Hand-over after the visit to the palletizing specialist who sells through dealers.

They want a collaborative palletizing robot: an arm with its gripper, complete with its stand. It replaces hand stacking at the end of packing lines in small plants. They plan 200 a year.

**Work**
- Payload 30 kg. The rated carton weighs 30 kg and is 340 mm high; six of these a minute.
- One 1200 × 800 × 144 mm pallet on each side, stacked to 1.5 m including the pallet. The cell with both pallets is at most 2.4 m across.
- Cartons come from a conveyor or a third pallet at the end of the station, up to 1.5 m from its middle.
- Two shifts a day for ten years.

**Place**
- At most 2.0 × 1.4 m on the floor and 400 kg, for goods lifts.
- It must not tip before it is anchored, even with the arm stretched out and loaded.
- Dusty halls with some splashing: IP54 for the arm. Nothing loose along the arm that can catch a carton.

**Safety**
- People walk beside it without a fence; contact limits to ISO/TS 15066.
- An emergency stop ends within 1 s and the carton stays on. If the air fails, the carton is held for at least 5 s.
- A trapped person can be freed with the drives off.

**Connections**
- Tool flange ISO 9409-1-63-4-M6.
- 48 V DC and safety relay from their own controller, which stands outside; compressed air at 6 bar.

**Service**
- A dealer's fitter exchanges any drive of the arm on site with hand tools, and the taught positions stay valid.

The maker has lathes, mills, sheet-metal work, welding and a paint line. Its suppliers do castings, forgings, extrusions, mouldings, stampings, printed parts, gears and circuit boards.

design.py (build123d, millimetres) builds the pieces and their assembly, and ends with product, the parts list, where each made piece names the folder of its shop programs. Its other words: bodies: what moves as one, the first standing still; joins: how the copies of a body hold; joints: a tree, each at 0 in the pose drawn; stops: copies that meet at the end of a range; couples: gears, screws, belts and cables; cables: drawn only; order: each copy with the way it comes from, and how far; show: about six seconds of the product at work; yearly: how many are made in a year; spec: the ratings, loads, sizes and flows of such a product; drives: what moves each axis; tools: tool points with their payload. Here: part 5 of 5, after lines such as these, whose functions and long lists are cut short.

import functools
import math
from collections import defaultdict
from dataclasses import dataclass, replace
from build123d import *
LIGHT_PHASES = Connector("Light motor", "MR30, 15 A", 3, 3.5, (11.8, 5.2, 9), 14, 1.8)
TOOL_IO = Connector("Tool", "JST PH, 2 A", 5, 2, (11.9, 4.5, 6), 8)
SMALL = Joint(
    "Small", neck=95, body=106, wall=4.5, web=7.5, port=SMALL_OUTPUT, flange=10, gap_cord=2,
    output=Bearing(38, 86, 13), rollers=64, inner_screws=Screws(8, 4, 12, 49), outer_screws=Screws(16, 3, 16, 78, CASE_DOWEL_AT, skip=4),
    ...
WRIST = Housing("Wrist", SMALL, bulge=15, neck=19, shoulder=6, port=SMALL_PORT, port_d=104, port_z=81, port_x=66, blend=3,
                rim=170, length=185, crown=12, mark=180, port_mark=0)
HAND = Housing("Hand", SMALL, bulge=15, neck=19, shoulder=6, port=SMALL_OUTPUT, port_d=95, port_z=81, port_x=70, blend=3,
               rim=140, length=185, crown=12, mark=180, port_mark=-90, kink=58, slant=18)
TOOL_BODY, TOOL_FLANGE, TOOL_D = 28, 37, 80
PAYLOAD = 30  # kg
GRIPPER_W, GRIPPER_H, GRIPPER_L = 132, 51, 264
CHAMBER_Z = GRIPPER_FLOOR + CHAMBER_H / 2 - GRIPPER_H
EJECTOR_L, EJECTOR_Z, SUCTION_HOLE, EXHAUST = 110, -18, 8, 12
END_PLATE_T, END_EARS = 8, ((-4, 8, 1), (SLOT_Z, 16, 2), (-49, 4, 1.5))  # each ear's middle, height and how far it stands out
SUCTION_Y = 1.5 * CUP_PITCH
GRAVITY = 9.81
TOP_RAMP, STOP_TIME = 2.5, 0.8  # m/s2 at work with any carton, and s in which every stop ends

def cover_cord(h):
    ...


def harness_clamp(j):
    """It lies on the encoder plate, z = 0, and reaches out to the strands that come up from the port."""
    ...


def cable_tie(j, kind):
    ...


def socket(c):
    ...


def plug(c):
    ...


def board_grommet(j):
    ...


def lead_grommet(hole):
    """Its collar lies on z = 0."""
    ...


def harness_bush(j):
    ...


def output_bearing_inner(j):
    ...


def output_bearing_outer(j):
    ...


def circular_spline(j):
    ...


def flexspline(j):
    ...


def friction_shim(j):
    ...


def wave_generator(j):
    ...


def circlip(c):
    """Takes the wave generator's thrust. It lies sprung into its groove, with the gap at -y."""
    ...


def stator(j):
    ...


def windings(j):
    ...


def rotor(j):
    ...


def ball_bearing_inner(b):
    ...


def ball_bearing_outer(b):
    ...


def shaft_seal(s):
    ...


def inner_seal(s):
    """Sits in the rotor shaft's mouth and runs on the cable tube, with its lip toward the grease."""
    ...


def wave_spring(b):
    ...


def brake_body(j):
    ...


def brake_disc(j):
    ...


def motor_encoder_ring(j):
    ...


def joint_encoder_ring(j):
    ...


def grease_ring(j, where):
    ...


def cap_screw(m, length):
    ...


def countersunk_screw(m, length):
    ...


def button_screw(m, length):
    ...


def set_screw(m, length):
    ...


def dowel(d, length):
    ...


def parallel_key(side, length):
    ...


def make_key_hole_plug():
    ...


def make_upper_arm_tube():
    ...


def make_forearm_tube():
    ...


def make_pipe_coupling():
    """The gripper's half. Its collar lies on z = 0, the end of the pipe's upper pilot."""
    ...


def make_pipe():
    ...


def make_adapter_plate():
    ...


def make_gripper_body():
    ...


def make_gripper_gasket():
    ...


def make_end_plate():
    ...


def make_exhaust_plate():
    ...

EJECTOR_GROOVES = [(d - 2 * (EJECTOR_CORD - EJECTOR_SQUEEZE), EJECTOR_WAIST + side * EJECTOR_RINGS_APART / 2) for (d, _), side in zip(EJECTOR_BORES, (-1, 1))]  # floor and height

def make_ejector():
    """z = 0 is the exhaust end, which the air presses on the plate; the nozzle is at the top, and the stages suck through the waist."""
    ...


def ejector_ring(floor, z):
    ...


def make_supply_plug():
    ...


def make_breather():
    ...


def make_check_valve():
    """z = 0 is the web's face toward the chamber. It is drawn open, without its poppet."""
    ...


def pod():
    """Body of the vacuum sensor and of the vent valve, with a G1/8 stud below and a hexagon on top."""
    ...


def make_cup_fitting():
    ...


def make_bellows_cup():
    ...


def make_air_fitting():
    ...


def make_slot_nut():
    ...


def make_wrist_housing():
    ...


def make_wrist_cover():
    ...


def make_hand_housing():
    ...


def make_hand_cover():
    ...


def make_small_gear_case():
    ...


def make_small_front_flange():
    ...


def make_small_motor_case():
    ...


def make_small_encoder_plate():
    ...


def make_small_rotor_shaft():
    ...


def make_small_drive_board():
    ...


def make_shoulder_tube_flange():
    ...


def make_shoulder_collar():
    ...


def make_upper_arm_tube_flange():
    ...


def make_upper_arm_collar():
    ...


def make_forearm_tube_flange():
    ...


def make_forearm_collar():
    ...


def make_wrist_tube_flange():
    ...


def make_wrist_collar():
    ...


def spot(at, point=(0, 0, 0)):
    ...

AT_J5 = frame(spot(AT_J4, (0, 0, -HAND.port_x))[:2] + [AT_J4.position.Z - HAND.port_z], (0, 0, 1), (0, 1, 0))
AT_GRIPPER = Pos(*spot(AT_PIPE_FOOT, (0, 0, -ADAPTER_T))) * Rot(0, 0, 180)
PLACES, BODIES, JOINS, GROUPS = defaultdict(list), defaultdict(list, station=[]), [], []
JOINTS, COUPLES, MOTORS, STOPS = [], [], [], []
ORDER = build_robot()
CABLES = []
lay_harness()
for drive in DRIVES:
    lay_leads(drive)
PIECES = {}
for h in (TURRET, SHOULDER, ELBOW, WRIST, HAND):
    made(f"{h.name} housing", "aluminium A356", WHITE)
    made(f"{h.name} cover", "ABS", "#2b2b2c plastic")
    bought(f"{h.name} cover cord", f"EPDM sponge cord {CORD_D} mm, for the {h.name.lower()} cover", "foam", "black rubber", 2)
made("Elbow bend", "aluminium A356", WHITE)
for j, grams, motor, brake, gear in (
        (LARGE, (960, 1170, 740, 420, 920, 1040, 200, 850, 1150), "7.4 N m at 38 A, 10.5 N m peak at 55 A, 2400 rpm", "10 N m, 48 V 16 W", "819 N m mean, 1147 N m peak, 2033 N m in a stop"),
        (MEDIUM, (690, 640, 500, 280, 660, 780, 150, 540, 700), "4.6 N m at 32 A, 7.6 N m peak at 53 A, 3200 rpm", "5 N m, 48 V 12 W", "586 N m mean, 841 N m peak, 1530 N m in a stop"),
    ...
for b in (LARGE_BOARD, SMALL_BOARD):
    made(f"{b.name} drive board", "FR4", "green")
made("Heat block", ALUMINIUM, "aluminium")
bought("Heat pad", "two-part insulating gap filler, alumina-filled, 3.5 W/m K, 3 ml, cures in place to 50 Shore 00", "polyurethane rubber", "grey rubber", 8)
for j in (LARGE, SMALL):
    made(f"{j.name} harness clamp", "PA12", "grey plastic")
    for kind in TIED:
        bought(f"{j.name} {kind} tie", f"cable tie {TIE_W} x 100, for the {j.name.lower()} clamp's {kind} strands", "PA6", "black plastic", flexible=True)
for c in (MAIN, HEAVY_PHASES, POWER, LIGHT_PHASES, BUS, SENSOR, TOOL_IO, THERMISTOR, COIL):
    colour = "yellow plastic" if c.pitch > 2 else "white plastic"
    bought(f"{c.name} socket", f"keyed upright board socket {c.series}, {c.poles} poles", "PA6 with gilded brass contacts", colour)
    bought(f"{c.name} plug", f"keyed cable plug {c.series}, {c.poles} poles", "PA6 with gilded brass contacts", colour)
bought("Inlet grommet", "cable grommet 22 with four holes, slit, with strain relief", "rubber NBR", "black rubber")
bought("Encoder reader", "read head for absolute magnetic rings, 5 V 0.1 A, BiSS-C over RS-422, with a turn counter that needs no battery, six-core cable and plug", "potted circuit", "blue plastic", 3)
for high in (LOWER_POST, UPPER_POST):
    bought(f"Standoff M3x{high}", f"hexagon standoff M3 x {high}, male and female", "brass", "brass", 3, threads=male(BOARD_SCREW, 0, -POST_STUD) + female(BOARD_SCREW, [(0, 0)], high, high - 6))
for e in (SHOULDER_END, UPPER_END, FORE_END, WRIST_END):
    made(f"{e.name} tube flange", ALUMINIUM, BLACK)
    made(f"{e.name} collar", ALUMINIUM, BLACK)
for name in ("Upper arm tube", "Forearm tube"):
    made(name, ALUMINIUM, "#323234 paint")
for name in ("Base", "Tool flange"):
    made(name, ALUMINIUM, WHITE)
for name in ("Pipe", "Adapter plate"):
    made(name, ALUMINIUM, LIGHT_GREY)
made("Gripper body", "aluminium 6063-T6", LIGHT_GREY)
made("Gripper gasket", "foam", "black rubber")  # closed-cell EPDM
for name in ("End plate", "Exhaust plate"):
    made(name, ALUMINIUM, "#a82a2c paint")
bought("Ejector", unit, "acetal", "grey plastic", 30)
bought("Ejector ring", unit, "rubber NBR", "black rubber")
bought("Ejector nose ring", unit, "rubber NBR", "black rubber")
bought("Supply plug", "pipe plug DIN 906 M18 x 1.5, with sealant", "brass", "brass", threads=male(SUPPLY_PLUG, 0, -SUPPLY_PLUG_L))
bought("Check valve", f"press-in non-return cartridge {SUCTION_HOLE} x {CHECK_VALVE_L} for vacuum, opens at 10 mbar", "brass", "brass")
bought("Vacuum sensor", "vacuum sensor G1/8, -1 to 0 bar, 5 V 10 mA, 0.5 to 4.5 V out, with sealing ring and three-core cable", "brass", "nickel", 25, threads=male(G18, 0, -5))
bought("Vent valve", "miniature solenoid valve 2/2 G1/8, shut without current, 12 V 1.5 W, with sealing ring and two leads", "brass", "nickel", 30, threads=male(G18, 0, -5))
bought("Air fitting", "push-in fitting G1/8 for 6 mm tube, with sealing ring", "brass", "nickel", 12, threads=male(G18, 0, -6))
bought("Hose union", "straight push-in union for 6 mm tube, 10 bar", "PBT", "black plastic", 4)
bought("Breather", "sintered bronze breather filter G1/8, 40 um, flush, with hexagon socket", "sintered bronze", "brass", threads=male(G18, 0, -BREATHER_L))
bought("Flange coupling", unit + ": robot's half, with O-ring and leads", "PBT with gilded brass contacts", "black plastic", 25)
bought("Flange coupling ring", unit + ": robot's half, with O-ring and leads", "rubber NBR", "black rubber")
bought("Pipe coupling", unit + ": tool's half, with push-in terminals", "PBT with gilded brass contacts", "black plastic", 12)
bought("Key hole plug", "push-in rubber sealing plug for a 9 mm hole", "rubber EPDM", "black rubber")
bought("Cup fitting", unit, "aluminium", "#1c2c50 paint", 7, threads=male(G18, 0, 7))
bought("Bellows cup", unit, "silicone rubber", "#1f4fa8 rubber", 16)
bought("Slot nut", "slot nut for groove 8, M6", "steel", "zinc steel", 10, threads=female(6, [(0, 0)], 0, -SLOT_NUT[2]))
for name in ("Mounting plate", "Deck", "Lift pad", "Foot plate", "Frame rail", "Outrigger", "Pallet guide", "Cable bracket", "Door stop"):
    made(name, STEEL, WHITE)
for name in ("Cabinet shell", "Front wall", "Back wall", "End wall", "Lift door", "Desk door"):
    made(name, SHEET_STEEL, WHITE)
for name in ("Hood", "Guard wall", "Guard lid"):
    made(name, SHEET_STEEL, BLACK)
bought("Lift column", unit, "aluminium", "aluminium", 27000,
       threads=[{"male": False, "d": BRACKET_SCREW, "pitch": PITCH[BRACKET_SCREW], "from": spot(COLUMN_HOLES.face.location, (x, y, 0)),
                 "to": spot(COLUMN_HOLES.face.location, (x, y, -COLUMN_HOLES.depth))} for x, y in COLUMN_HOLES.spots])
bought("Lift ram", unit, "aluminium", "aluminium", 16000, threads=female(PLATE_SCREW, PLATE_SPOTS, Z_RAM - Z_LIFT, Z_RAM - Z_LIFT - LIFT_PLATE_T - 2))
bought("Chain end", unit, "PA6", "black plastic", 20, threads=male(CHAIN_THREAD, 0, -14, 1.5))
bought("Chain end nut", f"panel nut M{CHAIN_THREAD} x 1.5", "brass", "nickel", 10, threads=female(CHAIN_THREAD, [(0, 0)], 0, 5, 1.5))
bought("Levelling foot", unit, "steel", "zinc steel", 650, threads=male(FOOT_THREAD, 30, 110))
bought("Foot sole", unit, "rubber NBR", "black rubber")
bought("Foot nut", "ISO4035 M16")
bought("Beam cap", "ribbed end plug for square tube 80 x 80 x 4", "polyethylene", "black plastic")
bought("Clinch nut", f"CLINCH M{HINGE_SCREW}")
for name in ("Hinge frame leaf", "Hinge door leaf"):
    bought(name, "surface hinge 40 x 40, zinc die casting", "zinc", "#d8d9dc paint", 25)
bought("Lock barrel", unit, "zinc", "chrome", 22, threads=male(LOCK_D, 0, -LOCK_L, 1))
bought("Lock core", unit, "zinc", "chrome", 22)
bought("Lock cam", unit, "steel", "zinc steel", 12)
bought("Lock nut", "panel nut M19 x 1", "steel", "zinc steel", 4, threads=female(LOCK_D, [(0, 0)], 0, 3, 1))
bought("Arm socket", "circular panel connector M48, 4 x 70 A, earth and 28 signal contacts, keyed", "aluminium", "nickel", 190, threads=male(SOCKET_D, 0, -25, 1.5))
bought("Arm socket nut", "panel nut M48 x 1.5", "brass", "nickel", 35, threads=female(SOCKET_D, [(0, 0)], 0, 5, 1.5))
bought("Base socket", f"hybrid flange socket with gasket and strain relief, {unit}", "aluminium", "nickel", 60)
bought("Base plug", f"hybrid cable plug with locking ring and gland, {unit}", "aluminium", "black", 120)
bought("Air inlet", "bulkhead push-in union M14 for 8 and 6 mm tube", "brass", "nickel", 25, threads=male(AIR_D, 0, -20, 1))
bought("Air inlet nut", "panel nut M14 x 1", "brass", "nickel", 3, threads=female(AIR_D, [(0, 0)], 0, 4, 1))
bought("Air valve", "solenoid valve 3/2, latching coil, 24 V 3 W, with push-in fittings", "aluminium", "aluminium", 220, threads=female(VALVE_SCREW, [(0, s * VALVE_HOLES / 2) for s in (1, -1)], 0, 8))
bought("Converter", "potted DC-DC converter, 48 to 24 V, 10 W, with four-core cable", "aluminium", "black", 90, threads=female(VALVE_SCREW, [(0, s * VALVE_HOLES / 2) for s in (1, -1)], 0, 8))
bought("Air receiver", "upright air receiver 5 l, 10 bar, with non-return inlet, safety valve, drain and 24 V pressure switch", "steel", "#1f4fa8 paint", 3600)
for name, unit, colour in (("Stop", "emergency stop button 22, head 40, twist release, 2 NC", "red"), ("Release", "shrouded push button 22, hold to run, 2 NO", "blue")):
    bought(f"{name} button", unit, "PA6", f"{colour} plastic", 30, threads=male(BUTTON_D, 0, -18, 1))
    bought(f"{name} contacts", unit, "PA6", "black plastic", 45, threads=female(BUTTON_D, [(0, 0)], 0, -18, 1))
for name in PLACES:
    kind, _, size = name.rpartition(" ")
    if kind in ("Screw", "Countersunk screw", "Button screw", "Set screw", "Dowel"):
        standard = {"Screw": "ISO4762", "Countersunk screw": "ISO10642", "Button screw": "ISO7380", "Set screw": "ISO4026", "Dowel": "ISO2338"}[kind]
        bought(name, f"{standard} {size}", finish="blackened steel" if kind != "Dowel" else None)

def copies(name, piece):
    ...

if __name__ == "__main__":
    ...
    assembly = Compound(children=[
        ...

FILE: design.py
        *copies("Small flange ring", grease_ring(SMALL, "flange")),  # Small flange ring
        *copies("Small case ring", grease_ring(SMALL, "case")),  # Small case ring
        *copies("Small spline ring", grease_ring(SMALL, "spline")),  # Small spline ring
        *copies("Small output bearing inner", output_bearing_inner(SMALL)),  # Small output bearing inner
        *copies("Small output bearing outer", output_bearing_outer(SMALL)),  # Small output bearing outer
        *copies("Small flexspline", flexspline(SMALL)),  # Small flexspline
        *copies("Small circular spline", circular_spline(SMALL)),  # Small circular spline
        *copies("Small wave generator", wave_generator(SMALL)),  # Small wave generator
        *copies("Small friction shim", friction_shim(SMALL)),  # Small friction shim
        *copies("Small harness bush", harness_bush(SMALL)),  # Small harness bush
        *copies("Small harness grommet", board_grommet(SMALL)),  # Small harness grommet
        *copies("Small harness clamp", harness_clamp(SMALL)),  # Small harness clamp
        *copies("Small power tie", cable_tie(SMALL, "power")),  # Small power tie
        *copies("Small bus tie", cable_tie(SMALL, "bus")),  # Small bus tie
        *copies("Lead grommet 6", lead_grommet(SMALL.lead_hole)),  # Lead grommet 6
        *copies("Small gear case", make_small_gear_case()),  # Small gear case
        *copies("Small front flange", make_small_front_flange()),  # Small front flange
        *copies("Small motor case", make_small_motor_case()),  # Small motor case
        *copies("Small encoder plate", make_small_encoder_plate()),  # Small encoder plate
        *copies("Small rotor shaft", make_small_rotor_shaft()),  # Small rotor shaft
        *copies("Small motor rotor", rotor(SMALL)),  # Small motor rotor
        *copies("Small motor stator", stator(SMALL)),  # Small motor stator
        *copies("Small motor windings", windings(SMALL)),  # Small motor windings
        *copies("Small rotor bearing inner", ball_bearing_inner(SMALL.bearing)),  # Small rotor bearing inner
        *copies("Small rotor bearing outer", ball_bearing_outer(SMALL.bearing)),  # Small rotor bearing outer
        *copies("Small tube bearing inner", ball_bearing_inner(SMALL.steady)),  # Small tube bearing inner
        *copies("Small tube bearing outer", ball_bearing_outer(SMALL.steady)),  # Small tube bearing outer
        *copies("Small shaft seal", shaft_seal(SMALL.seal)),  # Small shaft seal
        *copies("Small inner seal", inner_seal(SMALL.inner_seal)),  # Small inner seal
        *copies("Small wave spring", wave_spring(SMALL.bearing)),  # Small wave spring
        *copies("Small circlip", circlip(SMALL.clip)),  # Small circlip
        *copies("Small brake body", brake_body(SMALL)),  # Small brake body
        *copies("Small brake disc", brake_disc(SMALL)),  # Small brake disc
        *copies("Small motor encoder ring", motor_encoder_ring(SMALL)),  # Small motor encoder ring
        *copies("Small joint encoder ring", joint_encoder_ring(SMALL)),  # Small joint encoder ring
        *copies("Hand housing", make_hand_housing()),  # Hand housing
        *copies("Hand cover", make_hand_cover()),  # Hand cover
        *copies("Hand cover cord", cover_cord(HAND)),  # Hand cover cord
        *copies("Small drive board", make_small_drive_board()),  # Small drive board
        *copies("Light motor socket", socket(LIGHT_PHASES)),  # Light motor socket
        *copies("Light motor plug", plug(LIGHT_PHASES)),  # Light motor plug
        *copies("Tool socket", socket(TOOL_IO)),  # Tool socket
        *copies("Tool plug", plug(TOOL_IO)),  # Tool plug
        *copies("Wrist housing", make_wrist_housing()),  # Wrist housing
        *copies("Wrist cover", make_wrist_cover()),  # Wrist cover
        *copies("Wrist cover cord", cover_cord(WRIST)),  # Wrist cover cord
        *copies("Shoulder tube flange", make_shoulder_tube_flange()),  # Shoulder tube flange
        *copies("Upper arm tube flange", make_upper_arm_tube_flange()),  # Upper arm tube flange
        *copies("Forearm tube flange", make_forearm_tube_flange()),  # Forearm tube flange
        *copies("Wrist tube flange", make_wrist_tube_flange()),  # Wrist tube flange
        *copies("Key hole plug", make_key_hole_plug()),  # Key hole plug
        *copies("Upper arm tube", make_upper_arm_tube()),  # Upper arm tube
        *copies("Shoulder collar", make_shoulder_collar()),  # Shoulder collar
        *copies("Upper arm collar", make_upper_arm_collar()),  # Upper arm collar
        *copies("Forearm tube", make_forearm_tube()),  # Forearm tube
        *copies("Forearm collar", make_forearm_collar()),  # Forearm collar
        *copies("Wrist collar", make_wrist_collar()),  # Wrist collar
        *copies("Pipe", make_pipe()),  # Pipe
        *copies("Pipe coupling", make_pipe_coupling()),  # Pipe coupling
        *copies("Gripper body", make_gripper_body()),  # Gripper body
        *copies("Ejector", make_ejector()),  # Ejector
        *copies("Ejector ring", ejector_ring(*EJECTOR_GROOVES[0])),  # Ejector ring
        *copies("Ejector nose ring", ejector_ring(*EJECTOR_GROOVES[1])),  # Ejector nose ring
        *copies("Supply plug", make_supply_plug()),  # Supply plug
        *copies("Check valve", make_check_valve()),  # Check valve
        *copies("Vacuum sensor", pod()),  # Vacuum sensor
        *copies("Vent valve", pod()),  # Vent valve
        *copies("Slot nut", make_slot_nut()),  # Slot nut
        *copies("Air fitting", make_air_fitting()),  # Air fitting
        *copies("Gripper gasket", make_gripper_gasket()),  # Gripper gasket
        *copies("Exhaust plate", make_exhaust_plate()),  # Exhaust plate
        *copies("Breather", make_breather()),  # Breather
        *copies("End plate", make_end_plate()),  # End plate
        *copies("Cup fitting", make_cup_fitting()),  # Cup fitting
        *copies("Bellows cup", make_bellows_cup()),  # Bellows cup
        *copies("Adapter plate", make_adapter_plate()),  # Adapter plate
        *copies("Button screw M4x8", button_screw(4, 8)),  # Button screw M4x8
        *copies("Countersunk screw M4x8", countersunk_screw(4, 8)),  # Countersunk screw M4x8
        *copies("Countersunk screw M5x14", countersunk_screw(5, 14)),  # Countersunk screw M5x14
        *copies("Countersunk screw M5x16", countersunk_screw(5, 16)),  # Countersunk screw M5x16
        *copies("Dowel 3x8", dowel(3, 8)),  # Dowel 3x8
        *copies("Dowel 4x12", dowel(4, 12)),  # Dowel 4x12
        *copies("Dowel 5x10", dowel(5, 10)),  # Dowel 5x10
        *copies("Dowel 5x16", dowel(5, 16)),  # Dowel 5x16
        *copies("Dowel 6x16", dowel(6, 16)),  # Dowel 6x16
        *copies("Dowel 8x20", dowel(8, 20)),  # Dowel 8x20
        *copies("Key 3x7", parallel_key(3, 7)),  # Key 3x7
        *copies("Key 4x12", parallel_key(4, 12)),  # Key 4x12
        *copies("Screw M10x25", cap_screw(10, 25)),  # Screw M10x25
        *copies("Screw M12x30", cap_screw(12, 30)),  # Screw M12x30
        *copies("Screw M2.5x6", cap_screw(2.5, 6)),  # Screw M2.5x6
        *copies("Screw M3x10", cap_screw(3, 10)),  # Screw M3x10
        *copies("Screw M3x12", cap_screw(3, 12)),  # Screw M3x12
        *copies("Screw M3x16", cap_screw(3, 16)),  # Screw M3x16
        *copies("Screw M3x20", cap_screw(3, 20)),  # Screw M3x20
        *copies("Screw M3x25", cap_screw(3, 25)),  # Screw M3x25
        *copies("Screw M3x6", cap_screw(3, 6)),  # Screw M3x6
        *copies("Screw M4x12", cap_screw(4, 12)),  # Screw M4x12
        *copies("Screw M4x16", cap_screw(4, 16)),  # Screw M4x16
        *copies("Screw M4x20", cap_screw(4, 20)),  # Screw M4x20
        *copies("Screw M4x25", cap_screw(4, 25)),  # Screw M4x25
        *copies("Screw M4x30", cap_screw(4, 30)),  # Screw M4x30
        *copies("Screw M5x16", cap_screw(5, 16)),  # Screw M5x16
        *copies("Screw M5x20", cap_screw(5, 20)),  # Screw M5x20
        *copies("Screw M5x25", cap_screw(5, 25)),  # Screw M5x25
        *copies("Screw M5x40", cap_screw(5, 40)),  # Screw M5x40
        *copies("Screw M5x45", cap_screw(5, 45)),  # Screw M5x45
        *copies("Screw M6x12", cap_screw(6, 12)),  # Screw M6x12
        *copies("Screw M6x16", cap_screw(6, 16)),  # Screw M6x16
        *copies("Screw M6x20", cap_screw(6, 20)),  # Screw M6x20
        *copies("Screw M6x45", cap_screw(6, 45)),  # Screw M6x45
        *copies("Screw M8x16", cap_screw(8, 16)),  # Screw M8x16
        *copies("Screw M8x20", cap_screw(8, 20)),  # Screw M8x20
        *copies("Screw M8x25", cap_screw(8, 25)),  # Screw M8x25
        *copies("Set screw M3x5", set_screw(3, 5)),  # Set screw M3x5
    ])

product = {
    "name": "Collaborative palletizing robot",
    "yearly": 200,

    "pieces": PIECES,
    "bodies": dict(BODIES),
    "joins": JOINS,  # the arm's screws are of class 12.9 and go in with thread locker; it cracks ABS, so the covers' screws have a dry nylon patch instead
    "joints": JOINTS,  # the controller keeps the arm off the cabinet and off itself
    "stops": STOPS,
    "couples": COUPLES,
    # Ratings are motor x ratio x 0.7, or the reducer's limit for mean torque if that is less. With 30 kg, the shoulder holds 610 N m of its 815 when it stacks at 1.2 m,
    #   and 890 stretched out, so the controller keeps 30 kg within 1.5 m; the elbow holds 400 of its 515 with the forearm level. A carton under the gripper takes
    #   35 of the wrist's 64 N m at most in a pick. Each brake holds 1.8 times its worst load or more, and less than its reducer bears in a stop.
    "drives": MOTORS,
    "tools": [{"on": "Tool flange-1", "at": spot(AT_J5, (0, 0, -TOOL_FLANGE)), "payload_kg": PAYLOAD}],
    # No mains comes in: the controller outside has the supply, the fuses and the safety relay, and earths the cabinet through the Arm socket.
    #   Its braking shunt lies on the arm's side of its contactor, and each board has a suppressor diode.
    # Rails, all from the Arm socket; those of the arm pass the Base plug. 48 V, fused at 60 A, through the three large boards (70 A plugs, 10 mm2); the controller keeps the joints' sum under that.
    #   From the elbow's board on, behind a 15 A fuse on it, through the two small ones (XT30, 1.5 mm2). 48 V, fused at 10 A, on its own two contacts to the lift's drive.
    #   48 V, 1.2 A, for the boards' logic and the cabinet's converter, which stays on in a stop. 48 V, 1.2 A, for the brakes alone.
    #   The converter makes 24 V, 0.2 A, for the air valve and the pressure switch, and gives it to the Arm socket, through which the controller switches the valve.
    #   Each board makes 12 V, 0.6 A for its gate drivers, 5 V, 0.5 A for its encoders, and 3.3 V, 0.2 A for its controller; its lamp is for service, with the cover off.
    # Motors: the board's three half bridges, three leads to its "motor" socket. Peak currents: 55 A in base and shoulder and 53 A in the elbow
    #   (300 A switches on the heat block, 70 A plug, 4 mm2 FEP leads), 12 A in the wrist (50 A switches, MR30, 0.5 mm2). A thermistor watches each winding and each bridge.
    # Brakes: 48 V, 0.35 A at most, from their own rail through the board's low-side transistor, a two-core lead to its "brake" socket; they close without power.
    # Encoders: one on the rotor and one on the output of each joint, 5 V, BiSS-C over RS-422, each with its own lead, socket and TVS array; they count whole turns without power.
    # Bus: four pairs through all five boards, with CAN FD (ended in the last plug), the logic's and the brakes' rails, and two 24 V torque-off lines
    #   with their return: one in the gate drivers' supply, one in that of their high sides.
    #   The lift's cable carries its power, its torque-off lines and a stub of the CAN.
    # Twist: the bus is screened as far as the base. In the arm, whose metal screens them, all cores lie loose and fine-stranded, with no jacket or braid, and the hose is polyurethane.
    #   Each length is free from a board's grommet through the axis and a loop to the next grip: 0.97 m in the base, 0.56 at the shoulder and 0.47 at the wrist. The 90 degrees
    #   of a pick are 95, 160 and 190 degrees a metre; the ends of the range, four times that, are for setting up. The tool's 0.14 mm2 cores wind round the hose, which swivels.
    # Ramps: the controller takes them from carton_ramp, with the carton's mass and height, and counts the pull in a curve. The rated 30 kg, 340 high, is carried at 0.57 m/s2
    #   and 1 m/s (22.5 of a corner cup's 45 N), which is 3.5 s for the 1.7 m to the pallet and 7 picks a minute; lighter cartons go faster.
    # Stop buttons: two NC contacts each, in series to the safety relay. Stop category 1: the drives brake on their path within 0.8 s, the rated carton at 1.27 m/s2 (30 of 45 N);
    #   after 1 s the relay drops both torque-off lines, the brakes' rail and the motors' rail. No program and no running motor can then hold a brake open.
    #   The controller's supply is buffered for that second, so a mains failure ends in the same stop.
    # Release button: while it is held in a stop, the brakes' rail is back and the torque still off; the joint chosen on the pendant pulses its brake, and gives way slowly.
    # Air: 6 bar from the Air inlet to the receiver, to the valve, and from there through all five hollow axes to the ejector in the gripper. The valve stays as it is
    #   in a stop. If the air fails, the pressure switch says so and the receiver feeds the ejector for 8 s, in which the carton is set down; the check valve holds what is left.
    #   Vacuum sensor (5 V) and vent valve (12 V, 0.13 A, low-side transistor) hang, through the flange's coupling, on the last board's "tool" socket: the arm lifts only on a good vacuum,
    #   and the vent valve lets the carton go.
    "cables": CABLES,
    "order": ORDER,
    "show": [
        {"move": {"shoulder": 20, "elbow": 15, "wrist pitch": 35}, "seconds": 1.2},
        {"move": {"shoulder": 0, "elbow": 0, "wrist pitch": 0, "lift": 350}, "seconds": 1.5},
        {"move": {"base": 90, "tool turn": 90, "lift": 600}, "seconds": 1.6},
        {"move": {"shoulder": 35, "elbow": -20, "wrist pitch": 15}, "seconds": 1.2},
        {"move": {"base": 0, "shoulder": 0, "elbow": 0, "wrist pitch": 0, "tool turn": 0, "lift": 0}, "seconds": 2}],
    "spec": {
        "grams": 290000,
        "volts": 48, "watts": 3400,
        "ip": 54,  # of the arm; the cabinet is open round the lift
        "loads": [{"on": "Gripper body-1", "newtons": 2 * GRAVITY * PAYLOAD, "way": [0, 0, -1], "at": spot(AT_GRIPPER, (0, 0, -GRIPPER_H))},  # the payload, and as much again in a stop
                  {"on": "Gripper body-1", "newtons": 2 * TOP_RAMP * PAYLOAD, "way": [1, 0, 0], "at": spot(AT_GRIPPER, (0, 0, -GRIPPER_H))}],  # its pull sideways, likewise
        "mates": [["Tool flange-1", "PCD 63"]],
        "flows": [{"of": "air", "bar": bar, "in": spot(AT_GRIPPER, start), "out": spot(AT_GRIPPER, (0, -GRIPPER_L / 2 - END_PLATE_T + 1, EJECTOR_Z)), "bore": bore}
                  for bar, start, bore in ((6, (0, 0, 2), 1.5), (0, (0, SUCTION_Y, CHAMBER_Z), 3))]},  # the supply, and what is sucked from the cups' chamber; the spent air is cold
}
